**Background**
We need a small bedside table with two drawers and an open niche above them, for narrow bedrooms beside low beds. Buyers order it by post and finish the assembly themselves. It will be a catalogue item at 1,000 a year.

We are a joinery works with sawing, planing, pressing, routing, boring, turning, steam bending, veneering and spraying. Merchants supply timber, board and fittings. Outside firms cast, press, turn, weld and plate metal, cut glass and upholster.

**Goals**
- The top is 450 to 550 mm high. The table stands in a 340 mm gap and reaches no more than 360 mm into the room, handles included.
- A vacuum head 130 mm high passes underneath.
- The niche takes books 240 mm wide piled 80 mm high, and a phone charging from the wall behind.
- Each drawer holds an A5 book (210 x 148 mm) lying flat, up to 60 mm thick, which lifts straight out.
- A loaded drawer opens with 20 N or less, stops before it falls, and comes out without tools.
- Gaps round the drawer fronts stay at 2 mm or less, and the fronts never bind.
- No fixings show from the front, sides or top with the drawers shut.

**Constraints**
- Loads: 20 kg on the top, 4 kg in the niche, 1.5 kg in each drawer, and a 150 N pull against a drawer's stop.
- It stays upright with both loaded drawers fully open.
- Mass is 10 kg or less.
- It packs, with 25 mm of padding all round, into the carrier's 450 x 400 x 400 mm carton. The buyer needs only one supplied hand tool.
- Indoor humidity runs from 40 to 60% over the year.
- A wet glass left overnight leaves no mark, and a worn surface can be sanded and refinished.
- Works cost is 45 euros or less.

---

**What the brief loads and limits**

I add a quarter to a third to the brief's loads and design for 25 kg on the top, 5 kg in the niche, 2 kg in each drawer and 200 N against a stop. The table itself comes to 8.1 kg, so the floor carries about 420 N. Strength will hardly be the problem. Tipping, drawer friction and the movement of wood will.

I settle on a body 300 mm wide and deep and 500 mm high.

**A case that moves as one**

Veneered board would stay flatter, but it can't be sanded back many times. I choose solid acacia, stained and lacquered. Each case panel is glued up from three boards, so narrow, cheaper timber will do.

Solid wood moves across its grain. I allow 0.2% per point of moisture and four points over the year, so 300 mm moves by 2.4 mm. The grain therefore runs round the case: upright in the sides, across in top, shelf and bottom. All five panels then swell together in depth, and their joints can be glued.

The panels are 16 mm thick. Bending doesn't ask for that: 250 N in the middle of the top gives 250 x 268 / 4 / (300 x 16² / 6) = 1.3 MPa. The joints do. A 5 mm rebate and a 7 mm dowel hole leave 4 mm of wood under the show face. The top sits over the sides, the shelf enters through housings, and the sides' shoulders stand on the bottom, so weight passes wood to wood.

The niche is 268 x 98.4 mm and open at the rear for the charging lead. Behind the drawers, a 6 mm plywood back is screwed to shelf and bottom and keeps that part square. Above it only the glued corners resist racking.

**Drawers without bought slides**

Ball-bearing slides run easily, but they take about 12.7 mm a side and add two bought pairs to a 45 euro table. Drawers standing on a frame need separate strips above them to keep them from drooping. I hang each drawer on two acacia runners instead, in grooves along its sides. This takes 3.7 mm a side, and the box is 260.6 mm wide outside.

The runner is 18 mm high and stands 8 mm proud of the case side, with 0.25 mm of polyethylene slip tape above and below. It carries the closed drawer, and it also holds the rear down when the open drawer wants to droop. Its middle is 22 mm above that of the front's finger hole, so a pull tends to lift the drawer's front.

The A5 book sets the travel. At 170 mm, 154 mm of drawer is open in front of the case. 111.5 mm of groove still bears on the runner. Drawer and load weigh 29 N, centred 43 mm beyond the runner's nose. The rear presses up with 29 x 43 / 111.5 = 11 N, and at friction 0.25 the pull is 0.25 x (29 + 2 x 11) = 13 N. With 200 mm of travel the same sum gives 20 N, which leaves nothing for worn tape.

The runner's grain crosses that of the side. One screw fixes it at the front, so the drawer closes flush. The rear screw sits in a slot, and the housing runs 4 mm past the runner's rear end.

For the stop, a 30 x 12 mm rail crosses the case above each drawer. A wooden tab on the drawer back stands 12 mm into its path. To take the drawer out, the user reaches through the 70 mm under the rail and turns the tab flat, and it then passes 9 mm below. At 200 N the tab sees 200 x 10 / (26 x 8² / 6) = 7 MPa and the rail about 8 MPa, both small beside 30 MPa, the bending strength of the modest hardwood class D30.

The front is 265.8 x 99 x 16 mm, with a 30 mm finger hole instead of a knob. A tongue at each end locks behind a shoulder in the drawer side, so the pull doesn't rest on glue alone. The bottom is 4 mm plywood, which doesn't swell against its grooves.

**Legs that come off**

With fixed legs the table is 500 mm high and doesn't fit the carton. With them off, the case is 348 mm high and the four legs lie side by side in the niche.

The legs taper from 56 to 25 mm and lean 12 degrees toward the corners. The lean earns its place in tipping, and so do the front legs' bolts, which stand 30 mm further from the middle than the rear ones. Together they put the edge of the front feet 149 mm from the middle. With both drawers out and 2 kg in each, the rest of the table holds back with 8.9 Nm, the drawers pull over with 2.0 Nm, and 6.9 Nm remain. Upright legs on the same bolts would leave 4.2 Nm, and front legs set like the rear ones 3.4 Nm.

Against harder pulls the table is screwed to the wall. An 8 x 60 mm coach screw is to come in the box with its plug and washer, and goes through a 9 mm hole in the back, behind the upper drawer. Its 13 mm head fits the legs' spanner. The model has the hole, but its parts list still lacks screw, plug, washer and spanner. A 200 N pull on the upper drawer, 309 mm up, tips with 62 Nm, so the screw, 334 mm up, must hold (62 - 7) / 0.334 = 165 N.

An angled steel plate under each leg would also set the lean, but it is one more bought part with its own screws. I cut the leg's top at the splay angle and drive an M8 hanger bolt square to that face. A dowel 20 mm from the bolt points the leg to its corner. The buyer takes the drawers out and tightens a flange nut inside the case with a flat 13 mm spanner. About 4 Nm gives 4 / (0.2 x 0.008) = 2.5 kN, or 6.4 MPa under the 24 mm washer.

**Making and assembly**

At 1,000 a year, routing and boring jigs pay and moulds don't. Panels are sawn, routed and bored, and stopped cuts keep the cutter's radius. Runners, rails, tabs and the drawers' solid parts come from planed strip, the back and the drawer bottoms from sheet. The drawer fronts are cut from wood conditioned at 50% humidity. Legs are turned, then cut at both ends. Screws, nuts, bolts, washers, pins, dowels and slip tape are bought.

The runners go on the sides first and are taped there. Bottom, shelf and stop rails are glued between the sides, then the top goes on. The drawers are glued and pinned, their bottoms slid in from behind, and the tabs fitted. The legs are tried in place and taken off again. The drawers go in with their tabs flat, the tabs are turned up, and the back is screwed on last.

**Check against the brief**

- Size: met, 500 mm high, 300 mm wide and 300 mm deep.
- Room underneath: met in height, 152 mm. Missed in width for the usual vacuum head of 250 mm or more, because only 190 mm is free between the feet and, as the legs thicken upward, about 125 mm at a height of 130 mm. A head up to 120 mm wide passes. A 250 mm passage would leave 25 mm for each leg, too little for bolt and dowel, so I ask the works whether a narrower head will do.
- Niche: met, 268 x 98.4 mm, open to the wall.
- A5 book: met in both drawers, 236.6 mm inside width, 70 mm under the rail, 154 mm clear opening. With knobs, the upper one would stand 20 mm over the lower drawer's opening and leave 134 mm there, and the book would have to be tilted out.
- Opening force: met by calculation, 13 N at 2 kg with a friction of 0.25 assumed on the tape. At the brief's 1.5 kg, spread evenly, the pull reaches 20 N only at a friction of 20 / (24 + 2 x 9.5) = 0.47. Waxed runners would take about 18 N with the wax worn off, and miss the limit when damp and sticky, at an estimated 24 N. The tape's friction is still to be measured.
- Stop and removal without tools: met, the tab stops the drawer at 170 mm with 111.5 mm of groove still on the runner, and turned flat by hand it clears the rail by 9 mm.
- Gaps: met by calculation for the drawn sizes, 1.2 mm above and below (1.2 ± 0.4 mm over the year, from wood conditioned at 50% humidity) and 1.1 mm at the sides (1.1 ± 0.7 mm as the drawer is pushed across). That leaves 0.2 mm at the sides for making errors, so the tolerances of fronts, runners and housings must still be added up. Gaps of 1.5 mm could open to 2.2 mm at one side and to 2.3 mm between the fronts after drying by four points, and a 1 mm gap could shrink to 0.2 mm and bind.
- Hidden fixings: met. The back's screws show only from behind. The finger holes sit lower than the tabs' screws, so nobody looking in from above sees those.
- Loads: the top panel, the tab and the stop rail hold by calculation. The glued joints, the niche, the drawers and the back's hold on the wall screw are to be tested.
- Upright with both drawers open: met, with 8.9 - 2.0 = 6.9 Nm to spare. The last stretch of the upper drawer's travel takes up to 13 N, and 22 N on its front would tip the table. With the front legs set like the rear ones, 11 N would do it, and opening the second drawer could tip the table. With only the upper drawer open and the lower one empty, it takes about 29 N. Until the wall screw is in, pressing 40 N on an open front still tips the table, and so does a hard pull on a stop.
- Mass: met, 8.1 kg.
- Carton: met, 398 x 350 x 350 mm with padding.
- One tool: met for the legs and the wall screw, the spanner. The nuts need tightening again once the wood has dried. Missed for the hole in the wall, which needs a drill.
- Wet glass: to be tested on the lacquer.
- Refinishing: met, the top, sides and drawer fronts are solid wood.
- Cost: not costed. Wooden runners, narrow boards and plain bought fasteners serve it.

**Open points**

The model that follows has no wider passage for the vacuum head, and its parts list still lacks the wall screw, its plug and washer, and the spanner.

- Holding up release: the tape's friction, the tolerances round the fronts, the missing cost sum, and the tests of the glued joints, niche, drawers, wall screw and lacquer.
- For the works to answer: the vacuum head, and the drill, without which a hard pull still tips the table.

design.py (build123d, millimetres) builds the pieces and their assembly, and ends with product, the parts list, where each made piece names the folder of its shop programs. Its other words: bodies: what moves as one, the first standing still; joins: how the copies of a body hold; joints: a tree, each at 0 in the pose drawn; holds_by: the pair that keeps a setting, or hand, or load; stops: copies that meet at the end of a range; order: each copy with the way it comes from, and how far; show: about six seconds of the product at work; carries: the load of its use; yearly: how many are made in a year; spec: the ratings, loads, sizes and flows of such a product.

FILE: design.py
"""Bedside table: a glued case with an open niche and two side-hung drawers, on four bolt-on legs."""
import math

from build123d import *


# Case
WOOD = "acacia"
WIDTH, DEPTH, HEIGHT = 300, 300, 500
CLEAR = 152  # floor to the underside of the case
T = 16  # panels, and the fronts and backs of the drawers
BOARDS = 3  # each case panel is edge-glued from so many boards before it is cut; drawn as one solid
HOUSING = 5  # depth of the case's rebates and housings
EASE = 1.5  # radius of the outer edges; the others are broken by sanding and drawn sharp
FIT = 0.2  # play of a board in its housing
PLAY = 0.5  # play of what slides or floats
INSIDE = WIDTH - 2 * T
SPAN = INSIDE + 2 * HOUSING  # length of shelf and bottom
SIDE_H = HEIGHT - CLEAR - T + HOUSING

# Drawer fronts; heights count from the underside of the case
GAP, SIDE_GAP, FRONT_H, FRONT_EASE = 1.2, 1.1, 99, 1
GRIP_D, GRIP_Z = 30, 40  # finger hole; lower than the tab's screw, which stays out of sight
FRONT_W = INSIDE - 2 * SIDE_GAP
LEVELS = [T + GAP + n * (FRONT_H + GAP) for n in range(2)]  # lower edges of the fronts
SHELF_Z = LEVELS[-1] + FRONT_H + GAP

# Beech dowel 6 x 25
WOOD_DOWEL_D = 6  # diameter, and the drill's
WOOD_DOWEL_L = 25  # length
WOOD_DOWEL_FLUTES = 12  # glue flutes round the dowel (0: plain)
WOOD_DOWEL_FLUTE_R = 0.4  # radius of a flute, which is also its depth
WOOD_DOWEL_CHAMFER = 1  # chamfer at both ends

# Lost-head nail 1.4 x 25
NAIL_D = 1.4  # wire diameter
NAIL_L = 25  # length with its head
NAIL_HEAD = 2.1  # head diameter
NAIL_RIM = 0.7  # height of the head's straight rim
NAIL_NECK = 0.84  # height of the cone under the rim
NAIL_TOP = 0  # head's top above the wood
NAIL_POINT = 2.24  # length of the point
NAIL_GRID = 0  # grooves each way across the head, so that the hammer grips

# Threaded fasteners, and the holes for all fasteners
M8, M8_PITCH, BOLT_OUT, BOLT_IN, BOLT_LEAD = 8, 1.25, 24, 36, 3.6  # hanger bolt M8 x 60
SHANK_D, SHANK_L, SHANK_HOLE, SHANK_DEPTH = 7.1, 6, 7.2, 7  # its plain middle, and the hole for it
NUT_AF, NUT_H, NUT_FLANGE, NUT_FLANGE_T = 13, 8, 17.9, 1.2  # DIN 6923 M8
SCREW_D, SCREW_L = 3, 20  # countersunk wood screws
SCREW_HEAD = 2 * SCREW_D
TAB_SCREW_D, TAB_SCREW_L, TAB_HEAD, TAB_HEAD_H = 4.2, 22, 8, 3.5  # pan-head screw 4.2 x 22
WASHER, WASHER_T = (12, 4.3), 1  # ISO 7093 M4: outside and bore, thickness
WAVE_WASHER, WAVE_T, WAVE_GAP = (9, 4.3), 0.5, 0.8  # DIN 137 M4, and the height it is pressed to; drawn flat
LEG_WASHER, LEG_WASHER_T = (24, 8.4), 2  # ISO 7093 M8
SCREW_HOLE, PILOT, PIN_PILOT, M4_HOLE, M8_HOLE, BOLT_PILOT = 3.5, 2.1, 1.1, 4.5, 9, 6
DOWEL_FACE, DOWEL_END = 7, 20  # hole depths in a face and in an end
DOWEL_Y = [-120, -40, 40, 120]
SHELF_DOWEL_Y, SHELF_DOWEL_Z = [-100, 80], 7  # off centre, so that the shelf goes in one way only
DOWEL_OFF = WOOD_DOWEL_L / 2 - DOWEL_FACE + PLAY  # its middle, from the joint
SIDE_DOWELS = [(y, T / 2) for y in DOWEL_Y] + [(y, SHELF_Z + SHELF_DOWEL_Z) for y in SHELF_DOWEL_Y]  # into bottom and shelf

# Back, behind the drawers only
BACK_T, BACK_LAP = 6, 11  # plywood, and its rebate in shelf and bottom
BACK_W, BACK_H = SPAN - 2 * PLAY, SHELF_Z - T + 2 * (BACK_LAP - PLAY)
BACK_SCREW_X = [-105, 0, 105]
BACK_SCREW_Z = (SHELF_Z - T + BACK_LAP) / 2  # above and below its middle
WALL_SCREW_Z = 65  # above its middle; the buyer's screw into the wall

# Runners; heights count from the lower edge of a front
LIP = 6  # what the rebates leave of the front; it closes on the runners' noses
BOX_Y = LIP - DEPTH / 2  # front end of the drawer sides and the runners
RUNNER_L, RUNNER_H, RUNNER_T, RUNNER_R = 280, 18, 10, 3
RUNNER_Y = BOX_Y + RUNNER_L / 2
RUNNER_Z = 62  # middle; above the finger hole, so that the pull lifts the open drawer
RUNNER_SEAT, SEAT_R = 2, 5  # depth and corners of the housing
RUNNER_LEAD = 3.5  # bevel on the nose, which steers the drawer on
TAPE_L, TAPE_W, TAPE_T = RUNNER_L - 2 * RUNNER_LEAD, 7, 0.25  # slip tape above and below each runner
RUNNER_SCREW, SWELL = 110, 4  # screws from the middle; room for the case's swelling
SEAT_L = RUNNER_L + SWELL + SEAT_R - RUNNER_R  # longer at the rear, so that the runner's corners stay free as the side shrinks
SEAT_Y = BOX_Y + (SEAT_L - SWELL) / 2
RUNNER_PILOTS = [(RUNNER_Y + s * RUNNER_SCREW, z + RUNNER_Z) for z in LEVELS for s in (-1, 1)]

# Drawer boxes
BOX_T, BOX_H, BOX_L = 12, 80, 285
GROOVE = 5  # depth of the grooves for runners and drawer bottom
SIDE_PLAY = 0.7  # from each runner to the floor of its groove
BOX_W = INSIDE - 2 * (RUNNER_T - RUNNER_SEAT + SIDE_PLAY - GROOVE)
BOX_IN = BOX_W - 2 * BOX_T
BOX_HOUSING, TONGUE = 3, 5  # depth of the housings in the sides; the front's tongues, which lock into them
BASE_T, BASE_Z, BASE_L, BASE_SCREW_X = 4, 10, 268, 60  # plywood drawer bottom
BASE_W = BOX_IN + 2 * (GROOVE - PLAY)
BASE_Y = T - GROOVE + PLAY - DEPTH / 2
REAR_AT = 265  # middle of the drawer back, along the sides
REAR_W, REAR_Y, REAR_Z = BOX_IN + 2 * BOX_HOUSING, BOX_Y + REAR_AT, BASE_Z + BASE_T
REAR_H = BOX_H - REAR_Z
BOX_HOUSINGS = [(T - LIP - TONGUE / 2, TONGUE + FIT), (REAR_AT, T + FIT)]  # middle and width, for front and back
BASE_SCREW_Y = REAR_Y - BASE_Y
PINS = [(REAR_AT, up) for up in (24, 44)]  # on a drawer side

# Pull-out stop
TRAVEL = 170  # two fifths of each groove stay on the runner
RAIL_W, RAIL_T, RAIL_R, RAIL_Z = 30, 12, 4, 90
TAB_L, TAB_W, TAB_T, TAB_R, TAB_Z = 68, 26, 8, 6, 62
TAB_Y = REAR_Y - T / 2 - TAB_T  # its front face; it lies on the drawer back, inside the drawer
TAB_PILOT, TAB_PILOT_DEPTH = 3, 13
RAIL_L, RAIL_Y = SPAN - 2 * PLAY, TAB_Y - TRAVEL - RAIL_W / 2

# Legs: a dowel points each to its corner, and a nut inside the case draws it tight
LEG_TOP, LEG_FOOT, LEG_CHAMFER = 56, 25, 1
LEG_AT, SPLAY = 85, 12  # from the middle of the case; lean toward the corner
LEG_L = CLEAR / math.cos(math.radians(SPLAY))
LEG_SPARE = 8  # turned beyond each end, for the slanted cuts
BOLT_DEPTH = BOLT_IN + 2
LEG_DOWEL_AT, LEG_DOWEL_DEPTH, LEG_DOWEL_HOLE = 20, 13.5, 6.5  # from the bolt; glued in the leg, dry in the bottom
WASHER_SEAT, WASHER_SINK = 25, 4  # diameter and depth
LEG_FORWARD = 30  # the front legs stand so much further forward, against tipping
CORNERS = [Pos(0, -LEG_FORWARD * (n > 1)) * Rot(0, 0, 90 * n) * Pos(LEG_AT, LEG_AT) * Rot(0, 0, 45) for n in range(4)]  # x points to the corner

UP = (Align.CENTER, Align.CENTER, Align.MIN)
DOWN = (Align.CENTER, Align.CENTER, Align.MAX)
CORNER = (Align.MIN, Align.MIN, Align.MAX)


def leg_radius(z):
    return (LEG_TOP + (LEG_TOP - LEG_FOOT) * z / LEG_L) / 2


def pilot_depth(through):
    return SCREW_L - through + 0.5


def make_left_side():
    """Edge-glued panel, grain upright (y). Inner face on z = 0, rear edge toward +x."""
    with BuildPart() as side:
        Box(DEPTH, SIDE_H, T, align=(Align.CENTER, Align.MIN, Align.MAX))
        outer = side.faces().sort_by(Axis.Z)[0].edges().sort_by(Axis.Y)[:3]
        fillet(outer + side.edges().filter_by(Axis.Z).group_by(Axis.Y)[0], EASE)
        with BuildSketch():
            with Locations((0, T / 2)):  # rebate for the bottom
                Rectangle(DEPTH, T)
            with Locations((0, SHELF_Z + T / 2)):  # housing for the shelf
                Rectangle(DEPTH, T + FIT)
            with Locations((DEPTH / 2, 0)):  # rebate for the back
                Rectangle(BACK_T, SHELF_Z, align=(Align.MAX, Align.MIN))
            with Locations(*[(RAIL_Y, z + RAIL_Z) for z in LEVELS]):  # mortises for the stop rails
                RectangleRounded(RAIL_W + FIT, RAIL_T + FIT, RAIL_R)
        extrude(amount=-HOUSING, mode=Mode.SUBTRACT)
        with BuildSketch():  # housings for the runners
            with Locations(*[(SEAT_Y, z + RUNNER_Z) for z in LEVELS]):
                RectangleRounded(SEAT_L, RUNNER_H + FIT, SEAT_R)
        extrude(amount=-RUNNER_SEAT, mode=Mode.SUBTRACT)
        with Locations(*[(x, y, -RUNNER_SEAT) for x, y in RUNNER_PILOTS]):
            Hole(PILOT / 2, pilot_depth(RUNNER_T))
        with Locations(*[(x, y, -HOUSING) for x, y in SIDE_DOWELS]):
            Hole(WOOD_DOWEL_D / 2, DOWEL_FACE)
        with Locations(*[Pos(x, SIDE_H, -T / 2) * Rot(-90, 0, 0) for x in DOWEL_Y]):
            Hole(WOOD_DOWEL_D / 2, DOWEL_END)
    return side.part


def make_right_side():
    return mirror(make_left_side(), Plane.YZ)


def make_top():
    """Edge-glued panel, grain along x. Underside on z = 0."""
    with BuildPart() as top:
        Box(WIDTH, DEPTH, T, align=UP)
        fillet(top.edges() - top.edges().group_by(Axis.Z)[0], EASE)
        with GridLocations(WIDTH - T, 0, 2, 1):  # rebates for the sides
            Box(T, DEPTH, HOUSING, align=UP, mode=Mode.SUBTRACT)
        with Locations(*[(s * (WIDTH - T) / 2, y, HOUSING) for s in (-1, 1) for y in DOWEL_Y]):
            Cylinder(WOOD_DOWEL_D / 2, DOWEL_FACE, align=UP, mode=Mode.SUBTRACT)
    return top.part


def inner_panel(dowel_y, dowel_z):
    """Edge-glued panel between the sides, grain along x. The face toward the drawers is on z = 0."""
    with BuildPart() as panel:
        Box(SPAN, DEPTH, T, align=DOWN)
        with Locations((-SPAN / 2, DEPTH / 2 - BACK_T)):  # rebate for the back
            Box(SPAN, BACK_T, BACK_LAP, align=CORNER, mode=Mode.SUBTRACT)
        with Locations(*[Pos(x, DEPTH / 2 - BACK_T, -BACK_LAP / 2) * Rot(-90, 0, 0) for x in BACK_SCREW_X]):
            Hole(PILOT / 2, pilot_depth(BACK_T))
        with Locations(*[Pos(s * SPAN / 2, y, -dowel_z) * Rot(0, s * 90, 0) for s in (-1, 1) for y in dowel_y]):
            Hole(WOOD_DOWEL_D / 2, DOWEL_END)
    return panel.part


def make_shelf():
    return inner_panel(SHELF_DOWEL_Y, SHELF_DOWEL_Z)


def make_bottom():
    with BuildPart() as bottom:
        add(inner_panel(DOWEL_Y, T / 2))
        fillet(bottom.edges().group_by(Axis.Z)[0].filter_by(Axis.X), EASE)
        with Locations(*CORNERS):  # for each leg's bolt, washer and dowel
            CounterBoreHole(M8_HOLE / 2, WASHER_SEAT / 2, WASHER_SINK)
            with Locations((LEG_DOWEL_AT, 0)):
                Hole(LEG_DOWEL_HOLE / 2)
    return bottom.part


def make_back():
    with BuildPart() as back:
        Box(BACK_W, BACK_H, BACK_T, align=DOWN)
        with Locations((0, WALL_SCREW_Z)):
            Hole(M8_HOLE / 2)
        with Locations(*[(x, s * BACK_SCREW_Z) for x in BACK_SCREW_X for s in (-1, 1)]):
            CounterSinkHole(SCREW_HOLE / 2, SCREW_HEAD / 2, counter_sink_angle=90)
    return back.part


def make_runner():
    """Fixed at the front (-x); the rear screw slides in a slot as the case swells."""
    with BuildPart() as runner:
        with BuildSketch():
            RectangleRounded(RUNNER_L, RUNNER_H, RUNNER_R)
        extrude(amount=-RUNNER_T)
        with BuildSketch():
            with Locations((RUNNER_SCREW, 0)):
                SlotCenterToCenter(SWELL, SCREW_HOLE)
        extrude(amount=-RUNNER_T, mode=Mode.SUBTRACT)
        chamfer(runner.faces().sort_by(Axis.Z)[-1].inner_wires()[0].edges(), (SCREW_HEAD - SCREW_HOLE) / 2)
        with Locations((-RUNNER_SCREW, 0)):
            CounterSinkHole(SCREW_HOLE / 2, SCREW_HEAD / 2, counter_sink_angle=90)
        split(bisect_by=Plane(origin=(RUNNER_LEAD - RUNNER_L / 2, 0, 0), z_dir=(1, 0, -1)))  # bevel on the nose
    return runner.part


def make_slip_tape():
    with BuildPart() as tape:
        Box(TAPE_L, TAPE_T, TAPE_W)
    return tape.part


def make_stop_rail():
    with BuildPart() as rail:
        with BuildSketch(Plane.YZ):
            RectangleRounded(RAIL_W, RAIL_T, RAIL_R)
        extrude(amount=RAIL_L / 2, both=True)
    return rail.part


def make_drawer_front():
    """Inner face on z = 0, lower edge on y = 0."""
    with BuildPart() as front:
        Box(FRONT_W, FRONT_H, T, align=(Align.CENTER, Align.MIN, Align.MAX))
        with Locations((0, GRIP_Z)):  # finger hole, eased with the outer edges
            Hole(GRIP_D / 2)
        fillet(front.edges().group_by(Axis.Z)[0], FRONT_EASE)
        with BuildSketch(Plane.XZ):  # for the drawer sides, each undercut to leave a tongue
            with Locations((FRONT_W / 2, LIP - T)):
                Rectangle((FRONT_W - BOX_IN) / 2, T - LIP - TONGUE, align=(Align.MAX, Align.MIN))
                Rectangle((FRONT_W - BOX_IN) / 2 - BOX_HOUSING, T - LIP, align=(Align.MAX, Align.MIN))
            mirror(about=Plane.YZ)
        extrude(amount=-FRONT_H, mode=Mode.SUBTRACT)
        with Locations((-FRONT_W / 2, BASE_Z - PLAY)):  # groove for the drawer bottom
            Box(FRONT_W, BASE_T + PLAY, GROOVE, align=CORNER, mode=Mode.SUBTRACT)
    return front.part


def make_left_drawer_side():
    """Inner face on z = 0, front end on x = 0, lower edge on y = 0."""
    with BuildPart() as side:
        Box(BOX_L, BOX_H, BOX_T, align=CORNER)
        with Locations((0, BASE_Z - PLAY)):  # groove for the drawer bottom
            Box(BOX_L, BASE_T + PLAY, GROOVE, align=CORNER, mode=Mode.SUBTRACT)
        for at, width in BOX_HOUSINGS:
            with Locations((at - width / 2, 0)):
                Box(width, BOX_H, BOX_HOUSING, align=CORNER, mode=Mode.SUBTRACT)
        with Locations((0, RUNNER_Z - RUNNER_H / 2 - TAPE_T - PLAY, GROOVE - BOX_T)):  # its upper wall rides on the runner's slip tape
            Box(BOX_L, RUNNER_H + 2 * TAPE_T + PLAY, GROOVE, align=CORNER, mode=Mode.SUBTRACT)
        with Locations(*PINS):
            Hole(PIN_PILOT / 2)
    return side.part


def make_right_drawer_side():
    return mirror(make_left_drawer_side(), Plane.YZ)


def make_drawer_back():
    """Flush with the top of the sides, so that the drawer bottom slides in under it."""
    with BuildPart() as back:
        Box(REAR_W, T, REAR_H, align=UP)
        with Locations(Pos(0, -T / 2, TAB_Z - REAR_Z) * Rot(90, 0, 0)):
            Hole(TAB_PILOT / 2, TAB_PILOT_DEPTH)
        with Locations(*[Pos(x, 0, 0) * Rot(180, 0, 0) for x in (-BASE_SCREW_X, BASE_SCREW_X)]):
            Hole(PILOT / 2, pilot_depth(BASE_T))
    return back.part


def make_drawer_bottom():
    """Underside on z = 0, front edge on y = 0."""
    with BuildPart() as base:
        Box(BASE_W, BASE_L, BASE_T, align=(Align.CENTER, Align.MIN, Align.MAX))
        with Locations((-BASE_SCREW_X, BASE_SCREW_Y), (BASE_SCREW_X, BASE_SCREW_Y)):
            CounterSinkHole(SCREW_HOLE / 2, SCREW_HEAD / 2, counter_sink_angle=90)
    return base.part


def make_turn_tab():
    """Upright it meets the stop rail; turned flat it passes under it."""
    with BuildPart() as tab:
        with BuildSketch():
            RectangleRounded(TAB_L, TAB_W, TAB_R)
        extrude(amount=-TAB_T)
        Hole(M4_HOLE / 2)
    return tab.part


def make_leg():
    """A taper along z, with top and foot cut parallel at the splay."""
    with BuildPart() as leg:
        foot = -LEG_L - LEG_SPARE
        with Locations((0, 0, foot)):
            Cone(leg_radius(foot), leg_radius(LEG_SPARE), LEG_SPARE - foot, align=UP)
        split(bisect_by=Plane(Rot(0, SPLAY, 0)), keep=Keep.BOTTOM)
        with Locations(Pos(0, 0, -LEG_L) * Rot(0, SPLAY, 0)):  # sole and its chamfer
            sole = LEG_FOOT / 2 - LEG_CHAMFER
            Cone(sole, sole + LEG_L, LEG_L, align=UP, mode=Mode.INTERSECT)
        with Locations(Rot(0, SPLAY, 0)):  # the hanger bolt stands square to the top face
            CounterBoreHole(BOLT_PILOT / 2, SHANK_HOLE / 2, SHANK_DEPTH, BOLT_DEPTH)
            with Locations((LEG_DOWEL_AT, 0)):
                Hole(WOOD_DOWEL_D / 2, LEG_DOWEL_DEPTH)
    return leg.part


def make_wood_screw(d, length):
    with BuildPart() as screw:
        with BuildSketch(Plane.XZ):
            Polygon((0, 0), (0, -length), (d / 2, 1.2 * d - length), (d / 2, -d / 2), (d, 0), align=None)
        revolve(axis=Axis.Z)
        for turn in (0, 90):  # cross recess
            Box(d, d / 4, d / 3, rotation=(0, 0, turn), align=DOWN, mode=Mode.SUBTRACT)
    return screw.part


def make_washer(outside, bore, thickness):
    with BuildPart() as washer:
        Cylinder(outside / 2, thickness, align=UP)
        Hole(bore / 2)
    return washer.part


def make_nut():
    with BuildPart() as nut:
        with BuildSketch():
            RegularPolygon(NUT_AF / 2, 6, major_radius=False)
        extrude(amount=NUT_H)
        Cylinder(NUT_FLANGE / 2, NUT_FLANGE_T, align=UP)
        Hole(M8 / 2)
    return nut.part


def make_pan_screw(d, length, head, height):
    with BuildPart() as screw:
        Cylinder(head / 2, height, align=UP)
        fillet(screw.edges().sort_by(Axis.Z)[-1], height / 2)
        Cylinder(d / 2, length, align=DOWN)
        with Locations((0, 0, height)):
            for turn in (0, 90):  # cross recess
                Box(d, d / 4, height / 2, rotation=(0, 0, turn), align=DOWN, mode=Mode.SUBTRACT)
    return screw.part


def make_wood_dowel_dowel():
    with BuildPart() as dowel:
        with BuildSketch():
            Circle(WOOD_DOWEL_D / 2)
            for k in range(WOOD_DOWEL_FLUTES):
                a = 2 * math.pi * (k + 0.5) / WOOD_DOWEL_FLUTES
                with Locations((WOOD_DOWEL_D / 2 * math.cos(a), WOOD_DOWEL_D / 2 * math.sin(a))):
                    Circle(WOOD_DOWEL_FLUTE_R, mode=Mode.SUBTRACT)
        extrude(amount=WOOD_DOWEL_L / 2, both=True)
        with BuildPart(mode=Mode.INTERSECT):  # a wider rod whose chamfers trim the ends
            Cylinder(WOOD_DOWEL_D / 2 + 1, WOOD_DOWEL_L)
            chamfer(edges().filter_by(GeomType.CIRCLE), WOOD_DOWEL_CHAMFER + 1)
    return dowel.part


def make_nail_nail():
    under = NAIL_TOP - NAIL_RIM - NAIL_NECK  # where the head ends and the plain wire begins
    with BuildPart() as nail:
        with BuildSketch(Plane.XY.offset(NAIL_TOP - NAIL_L)):
            Rectangle(0.1 * NAIL_D, 0.1 * NAIL_D)
        with BuildSketch(Plane.XY.offset(NAIL_TOP - NAIL_L + NAIL_POINT)):
            Rectangle(1.01 * NAIL_D, 1.01 * NAIL_D)
        loft()  # four flats, pinched from the round wire
        with Locations((0, 0, NAIL_TOP - NAIL_L)):
            Cylinder(NAIL_D / 2, NAIL_POINT, align=(Align.CENTER, Align.CENTER, Align.MIN), mode=Mode.INTERSECT)
        with Locations((0, 0, under)):
            Cylinder(NAIL_D / 2, under - NAIL_TOP + NAIL_L - NAIL_POINT, align=(Align.CENTER, Align.CENTER, Align.MAX))
            Cone(NAIL_D / 2, NAIL_HEAD / 2, NAIL_NECK, align=(Align.CENTER, Align.CENTER, Align.MIN))
        with Locations((0, 0, NAIL_TOP)):
            Cylinder(NAIL_HEAD / 2, NAIL_RIM, align=(Align.CENTER, Align.CENTER, Align.MAX))
        for k in range(NAIL_GRID):
            at = (k - (NAIL_GRID - 1) / 2) * NAIL_HEAD / (NAIL_GRID + 1)
            with Locations((at, 0, NAIL_TOP)):
                Box(0.06 * NAIL_HEAD, NAIL_HEAD, 0.1 * NAIL_D, mode=Mode.SUBTRACT)
            with Locations((0, at, NAIL_TOP)):
                Box(NAIL_HEAD, 0.06 * NAIL_HEAD, 0.1 * NAIL_D, mode=Mode.SUBTRACT)
    return nail.part


def make_hanger_bolt():
    """Metric thread above z = 0; plain middle and wood thread below."""
    with BuildPart() as bolt:  # the wood thread is drawn plain at its major diameter
        Cylinder(M8 / 2, BOLT_OUT, align=UP)
        Cylinder(SHANK_D / 2, SHANK_L, align=DOWN)
        with Locations((0, 0, -SHANK_L)):
            Cylinder(M8 / 2, BOLT_IN - SHANK_L, align=DOWN)
        ends = bolt.edges().filter_by(GeomType.CIRCLE).sort_by(Axis.Z)
        chamfer([ends[0], ends[-1]], M8_PITCH)
    return bolt.part

# Directions, and the places of the pieces
RIGHT, LEFT, REAR, FRONT, ABOVE, BELOW = (1, 0, 0), (-1, 0, 0), (0, 1, 0), (0, -1, 0), (0, 0, 1), (0, 0, -1)


def facing(z_dir, x, y, z, x_dir=None):
    """A piece's origin at x, y, z, with its z axis toward z_dir."""
    return Plane(origin=(x, y, z), x_dir=x_dir, z_dir=z_dir).location


if __name__ == "__main__":
    runner, tape, rail, leg, tab = make_runner(), make_slip_tape(), make_stop_rail(), make_leg(), make_turn_tab()
    front, rear, base = make_drawer_front(), make_drawer_back(), make_drawer_bottom()
    box_left, box_right = make_left_drawer_side(), make_right_drawer_side()
    dowel, pin, screw = make_wood_dowel_dowel(), make_nail_nail(), make_wood_screw(SCREW_D, SCREW_L)
    bolt, nut, leg_washer = make_hanger_bolt(), make_nut(), make_washer(*LEG_WASHER, LEG_WASHER_T)
    washer = make_washer(*WASHER, WASHER_T)
    tab_screw, wave = make_pan_screw(TAB_SCREW_D, TAB_SCREW_L, TAB_HEAD, TAB_HEAD_H), make_washer(*WAVE_WASHER, WAVE_T)

    hands = (-1, 1)
    levels = [CLEAR + z for z in LEVELS]
    runners = [facing((-s, 0, 0), s * (INSIDE / 2 + RUNNER_SEAT - RUNNER_T), RUNNER_Y, z + RUNNER_Z, REAR) for s in hands for z in levels]
    back = facing(REAR, 0, DEPTH / 2, CLEAR + (T + SHELF_Z) / 2, LEFT)
    lefts = [facing(RIGHT, -BOX_IN / 2, BOX_Y, z, REAR) for z in levels]
    rights = [facing(LEFT, BOX_IN / 2, BOX_Y, z, FRONT) for z in levels]
    bases = [facing(BELOW, 0, BASE_Y, z + BASE_Z, LEFT) for z in levels]
    tabs = [facing(FRONT, 0, TAB_Y, z + TAB_Z, ABOVE) for z in levels]
    corners = [Pos(0, 0, CLEAR) * at for at in CORNERS]

    assembly = Compound(children=[
        facing(RIGHT, -INSIDE / 2, 0, CLEAR, REAR) * make_left_side(),  # Left side-1
        facing(LEFT, INSIDE / 2, 0, CLEAR, FRONT) * make_right_side(),  # Right side-1
        Pos(0, 0, HEIGHT - T) * make_top(),  # Top-1
        facing(BELOW, 0, 0, CLEAR + SHELF_Z, LEFT) * make_shelf(),  # Shelf-1
        Pos(0, 0, CLEAR + T) * make_bottom(),  # Bottom-1
        back * make_back(),  # Back-1
        *[at * runner for at in runners],  # Runner
        *[at * Pos(0, s * (RUNNER_H + TAPE_T) / 2, (RUNNER_SEAT - RUNNER_T) / 2) * tape for at in runners for s in hands],  # Slip tape
        *[Pos(0, RAIL_Y, z + RAIL_Z) * rail for z in levels],  # Stop rail
        *[facing((-s, 0, 0), s * (SPAN / 2 - DOWEL_OFF), y, CLEAR + T / 2) * dowel for s in hands for y in DOWEL_Y],  # Dowel
        *[facing(BELOW, s * (WIDTH - T) / 2, y, CLEAR + SIDE_H - DOWEL_OFF) * dowel for s in hands for y in DOWEL_Y],  # Dowel
        *[facing((-s, 0, 0), s * (SPAN / 2 - DOWEL_OFF), y, CLEAR + SHELF_Z + SHELF_DOWEL_Z) * dowel for s in hands for y in SHELF_DOWEL_Y],  # Dowel
        *[at * Pos(s * RUNNER_SCREW, 0) * screw for at in runners for s in hands],  # Runner screw
        *[back * Pos(x, s * BACK_SCREW_Z) * screw for x in BACK_SCREW_X for s in hands],  # Back screw
        *[facing(REAR, 0, T - DEPTH / 2, z, LEFT) * front for z in levels],  # Drawer front
        *[at * box_left for at in lefts],  # Left drawer side
        *[at * box_right for at in rights],  # Right drawer side
        *[Pos(0, REAR_Y, z + REAR_Z) * rear for z in levels],  # Drawer back
        *[at * base for at in bases],  # Drawer bottom
        *[facing((s, 0, 0), s * BOX_W / 2, BOX_Y + y, z + up) * pin for z in levels for s in hands for y, up in PINS],  # Panel pin
        *[at * Pos(s * BASE_SCREW_X, BASE_SCREW_Y) * screw for at in bases for s in hands],  # Drawer screw
        *[at * tab for at in tabs],  # Turn tab
        *[at * washer for at in tabs],  # Tab washer
        *[at * Pos(0, 0, WASHER_T) * wave for at in tabs],  # Wave washer
        *[at * Pos(0, 0, WASHER_T + WAVE_GAP) * tab_screw for at in tabs],  # Tab screw
        *[at * Pos(0, 0, T - WASHER_SINK) * leg_washer for at in corners],  # Leg washer
        *[at * Pos(0, 0, T - WASHER_SINK + LEG_WASHER_T) * nut for at in corners],  # Leg nut
        *[at * Pos(LEG_DOWEL_AT, 0) * dowel for at in corners],  # Leg dowel
        *[at * bolt for at in corners],  # Hanger bolt
        *[at * Rot(0, -SPLAY, 0) * leg for at in corners],  # Leg
    ])


def copies(name, count, lot=0):
    """The names of a piece's copies in one lot of so many."""
    return [f"{name}-{lot * count + n + 1}" for n in range(count)]


def put(names, way, travel):
    return {"put": names, "from": way, "travel": travel}


def drawer_steps(n):
    i = n + 1
    return [
        {"put": [f"Drawer front-{i}"]},
        put([f"Left drawer side-{i}"], LEFT, 30),
        put([f"Drawer back-{i}"], RIGHT, 30),
        put([f"Right drawer side-{i}"], RIGHT, 30),
        put(copies("Panel pin", 2, 2 * n), LEFT, 30),
        put(copies("Panel pin", 2, 2 * n + 1), RIGHT, 30),
        put([f"Drawer bottom-{i}"], REAR, DEPTH),
        put(copies("Drawer screw", 2, n), BELOW, 30),
        put([f"Turn tab-{i}"], FRONT, 30),
        put([f"Tab washer-{i}"], FRONT, 30),
        put([f"Wave washer-{i}"], FRONT, 30),
        put([f"Tab screw-{i}"], FRONT, 30),
    ]


def wooden(folder, material=WOOD):
    return {"folder": folder, "material": material, "finish": f"#8a4519 stained {material}"}


def thread(male, d, pitch, start, end):
    return {"male": male, "d": d, "pitch": pitch, "from": [0, 0, start], "to": [0, 0, end]}


DRAWERS = ["lower drawer", "upper drawer"]
SIDES = ["Left side-1", "Right side-1"]
DOWELS = {  # at the left and the right end of each panel
    "Bottom-1": [copies("Dowel", 4, 0), copies("Dowel", 4, 1)],
    "Top-1": [copies("Dowel", 4, 2), copies("Dowel", 4, 3)],
    "Shelf-1": [copies("Dowel", 2, 8), copies("Dowel", 2, 9)],
}
WOOD_SCREW = {"bought": "WOOD 3x20"}
WOOD_DOWEL = {"bought": "wood dowel 6 x 25, beech, fluted", "material": "beech", "finish": "beech", "grams": 0.47}
M4_WASHER = {"bought": "large or penny washer ISO7093 M4, 12 x 1, zinc steel", "material": "mild steel", "finish": "zinc steel", "grams": 0.77}

product = {
    "name": "Bedside table with two drawers",
    "yearly": 1000,
    "pieces": {
        "Left side": wooden("left_side"),
        "Right side": wooden("right_side"),
        "Top": wooden("top"),
        "Shelf": wooden("shelf"),
        "Bottom": wooden("bottom"),
        "Back": wooden("back", "plywood"),
        "Runner": wooden("runner"),
        "Stop rail": wooden("stop_rail"),
        "Drawer front": wooden("drawer_front"),
        "Left drawer side": wooden("left_drawer_side"),
        "Right drawer side": wooden("right_drawer_side"),
        "Drawer back": wooden("drawer_back"),
        "Drawer bottom": wooden("drawer_bottom", "plywood"),
        "Turn tab": wooden("turn_tab"),
        "Leg": wooden("leg"),
        "Slip tape": {"bought": "polyethylene slip tape, self-adhesive, 7 x 0.25, cut to 273", "material": "polyethylene", "finish": "#f1f1ec polyethylene", "grams": 0.45},
        "Dowel": WOOD_DOWEL,
        "Leg dowel": WOOD_DOWEL,
        "Panel pin": {"bought": "nail 1.4 x 25, lost head 2.1, steel", "material": "mild steel wire", "finish": "bright steel", "grams": 0.3},
        "Runner screw": WOOD_SCREW,
        "Back screw": WOOD_SCREW,
        "Drawer screw": WOOD_SCREW,
        "Tab screw": {"bought": "TAPPING 4.2x22"},
        "Tab washer": M4_WASHER,
        "Wave washer": {"bought": "DIN137 M4"},
        "Leg washer": {"bought": "large or penny washer ISO7093 M8, 24 x 2, zinc steel", "material": "mild steel", "finish": "zinc steel", "grams": 6.23},
        "Leg nut": {"bought": "flange nut M8, smooth, class 8, zinc plated, DIN 6923", "material": "steel, class 8", "finish": "zinc steel", "grams": 7.86,
                    "threads": [thread(False, M8, M8_PITCH, 0, NUT_H)]},
        "Hanger bolt": {"bought": "hanger bolt M8 x 60, metric thread 24, wood thread 30", "material": "zinc steel", "finish": "zinc steel", "grams": 14.3,
                        "threads": [thread(True, M8, M8_PITCH, 0, BOLT_OUT), thread(True, M8, -BOLT_LEAD, -SHANK_L, -BOLT_IN)]},
    },
    "bodies": {
        "case": ["Bottom-1"],
        **{name: [copy for step in drawer_steps(n) for copy in step["put"] if copy != f"Turn tab-{n + 1}"] for n, name in enumerate(DRAWERS)},
        **{f"{name} tab": [f"Turn tab-{n + 1}"] for n, name in enumerate(DRAWERS)},
    },
    "joins": [
        *[[side, piece, "glue"] for side in SIDES for piece in ["Top-1", "Shelf-1", "Bottom-1", *copies("Stop rail", 2)]],
        *[[dowel, piece, "glue"] for panel, ends in DOWELS.items() for side, end in zip(SIDES, ends) for dowel in end for piece in (side, panel)],
        *[[f"{hand} drawer side-{i}", f"Drawer {end}-{i}", "glue"] for i in (1, 2) for hand in ("Left", "Right") for end in ("front", "back")],
        *[[f"Leg dowel-{i}", f"Leg-{i}", "glue"] for i in range(1, 5)],
        *[[strip, f"Runner-{i}", "glue"] for i in range(1, 5) for strip in copies("Slip tape", 2, i - 1)],  # self-adhesive
        # The pins are nails, driven through tight pilots in the sides and on into the drawer back
        *[[pin, side, "press"] for lot, side in enumerate(f"{hand} drawer side-{i}" for i in (1, 2) for hand in ("Left", "Right"))
          for pin in copies("Panel pin", 2, lot)],
    ],
    "joints": [
        # The range holds with the tab upright; with the tab turned flat the drawer pulls right out
        *[{"name": name, "type": "slide", "on": "case", "moves": name, "at": [0, 0, CLEAR + LEVELS[n] + RUNNER_Z], "axis": FRONT, "range": [0, TRAVEL]}
          for n, name in enumerate(DRAWERS)],
        # The wave washer presses the flat washer on the tab, and the tab on the drawer back
        *[{"name": f"{name} tab", "type": "hinge", "on": name, "moves": f"{name} tab", "at": [0, TAB_Y, CLEAR + LEVELS[n] + TAB_Z], "axis": REAR,
           "holds_by": [f"Tab washer-{n + 1}", f"Turn tab-{n + 1}"]} for n, name in enumerate(DRAWERS)],
    ],
    "stops": [
        *[{"joint": name, "at": 0, "between": [f"Drawer front-{i}", f"Runner-{k}"]} for i, name in enumerate(DRAWERS, 1) for k in (i, i + 2)],
        *[{"joint": name, "at": TRAVEL, "between": [f"Turn tab-{i}", f"Stop rail-{i}"]} for i, name in enumerate(DRAWERS, 1)],
    ],
    "order": [
        {"group": "bottom", "steps": [{"put": ["Bottom-1"]}, put(DOWELS["Bottom-1"][0], LEFT, 30), put(DOWELS["Bottom-1"][1], RIGHT, 30)]},
        {"group": "shelf", "steps": [{"put": ["Shelf-1"]}, put(DOWELS["Shelf-1"][0], LEFT, 30), put(DOWELS["Shelf-1"][1], RIGHT, 30)]},
        {"group": "right side", "steps": [
            {"put": ["Right side-1"]}, put(copies("Runner", 2, 1), LEFT, 30), put(copies("Runner screw", 4, 1), LEFT, 30),
            put(copies("Slip tape", 4, 1), LEFT, 30)]},
        {"put": ["Left side-1"]},
        put(copies("Runner", 2), RIGHT, 30),
        put(copies("Runner screw", 4), RIGHT, 30),
        put(copies("Slip tape", 4), RIGHT, 30),
        put(["@bottom"], RIGHT, 30),
        put(["@shelf"], RIGHT, 30),
        put(copies("Stop rail", 2), RIGHT, 30),
        put(["@right side"], RIGHT, 30),
        put(sum(DOWELS["Top-1"], []), ABOVE, 30),
        put(["Top-1"], ABOVE, 30),
        # Any leg fits any corner. They travel loose; the buyer takes the drawers out and tightens the nuts to about 4 Nm with a 13 mm spanner
        *[{"group": f"leg {i}", "steps": [{"put": [f"Leg-{i}"]}, put([f"Hanger bolt-{i}"], ABOVE, 40), put([f"Leg dowel-{i}"], ABOVE, 30)]}
          for i in range(1, 5)],
        *[put([f"@leg {i}"], BELOW, 30) for i in range(1, 5)],
        put(copies("Leg washer", 4), ABOVE, 30),
        put(copies("Leg nut", 4), ABOVE, 30),
        *[{"group": name, "steps": drawer_steps(n)} for n, name in enumerate(DRAWERS)],
        # Each drawer goes in with its tab flat; the tab is then turned upright from inside the half-open drawer
        *[put([f"@{name}"], FRONT, DEPTH) for name in DRAWERS],
        put(["Back-1"], REAR, 30),
        put(copies("Back screw", 6), REAR, 30),
    ],
    "show": [
        {"move": {"upper drawer": TRAVEL}, "seconds": 1.5},
        {"move": {"upper drawer": 0}, "seconds": 1.5},
        {"move": {"lower drawer": TRAVEL}, "seconds": 1.5},
        {"move": {"lower drawer": 0}, "seconds": 1.5},
    ],
    "carries": [
        {"on": ["Top-1"], "newtons": 250},
        {"on": ["Shelf-1"], "newtons": 50},
        {"on": ["Drawer bottom-1"], "newtons": 20},
        {"on": ["Drawer bottom-2"], "newtons": 20},
    ],
    "spec": {
        "size": [WIDTH, DEPTH, HEIGHT],
        "grams": 8100,
        "loads": [{"joint": name, "newtons": 200} for name in DRAWERS],  # a hard pull against the stop
    },
}
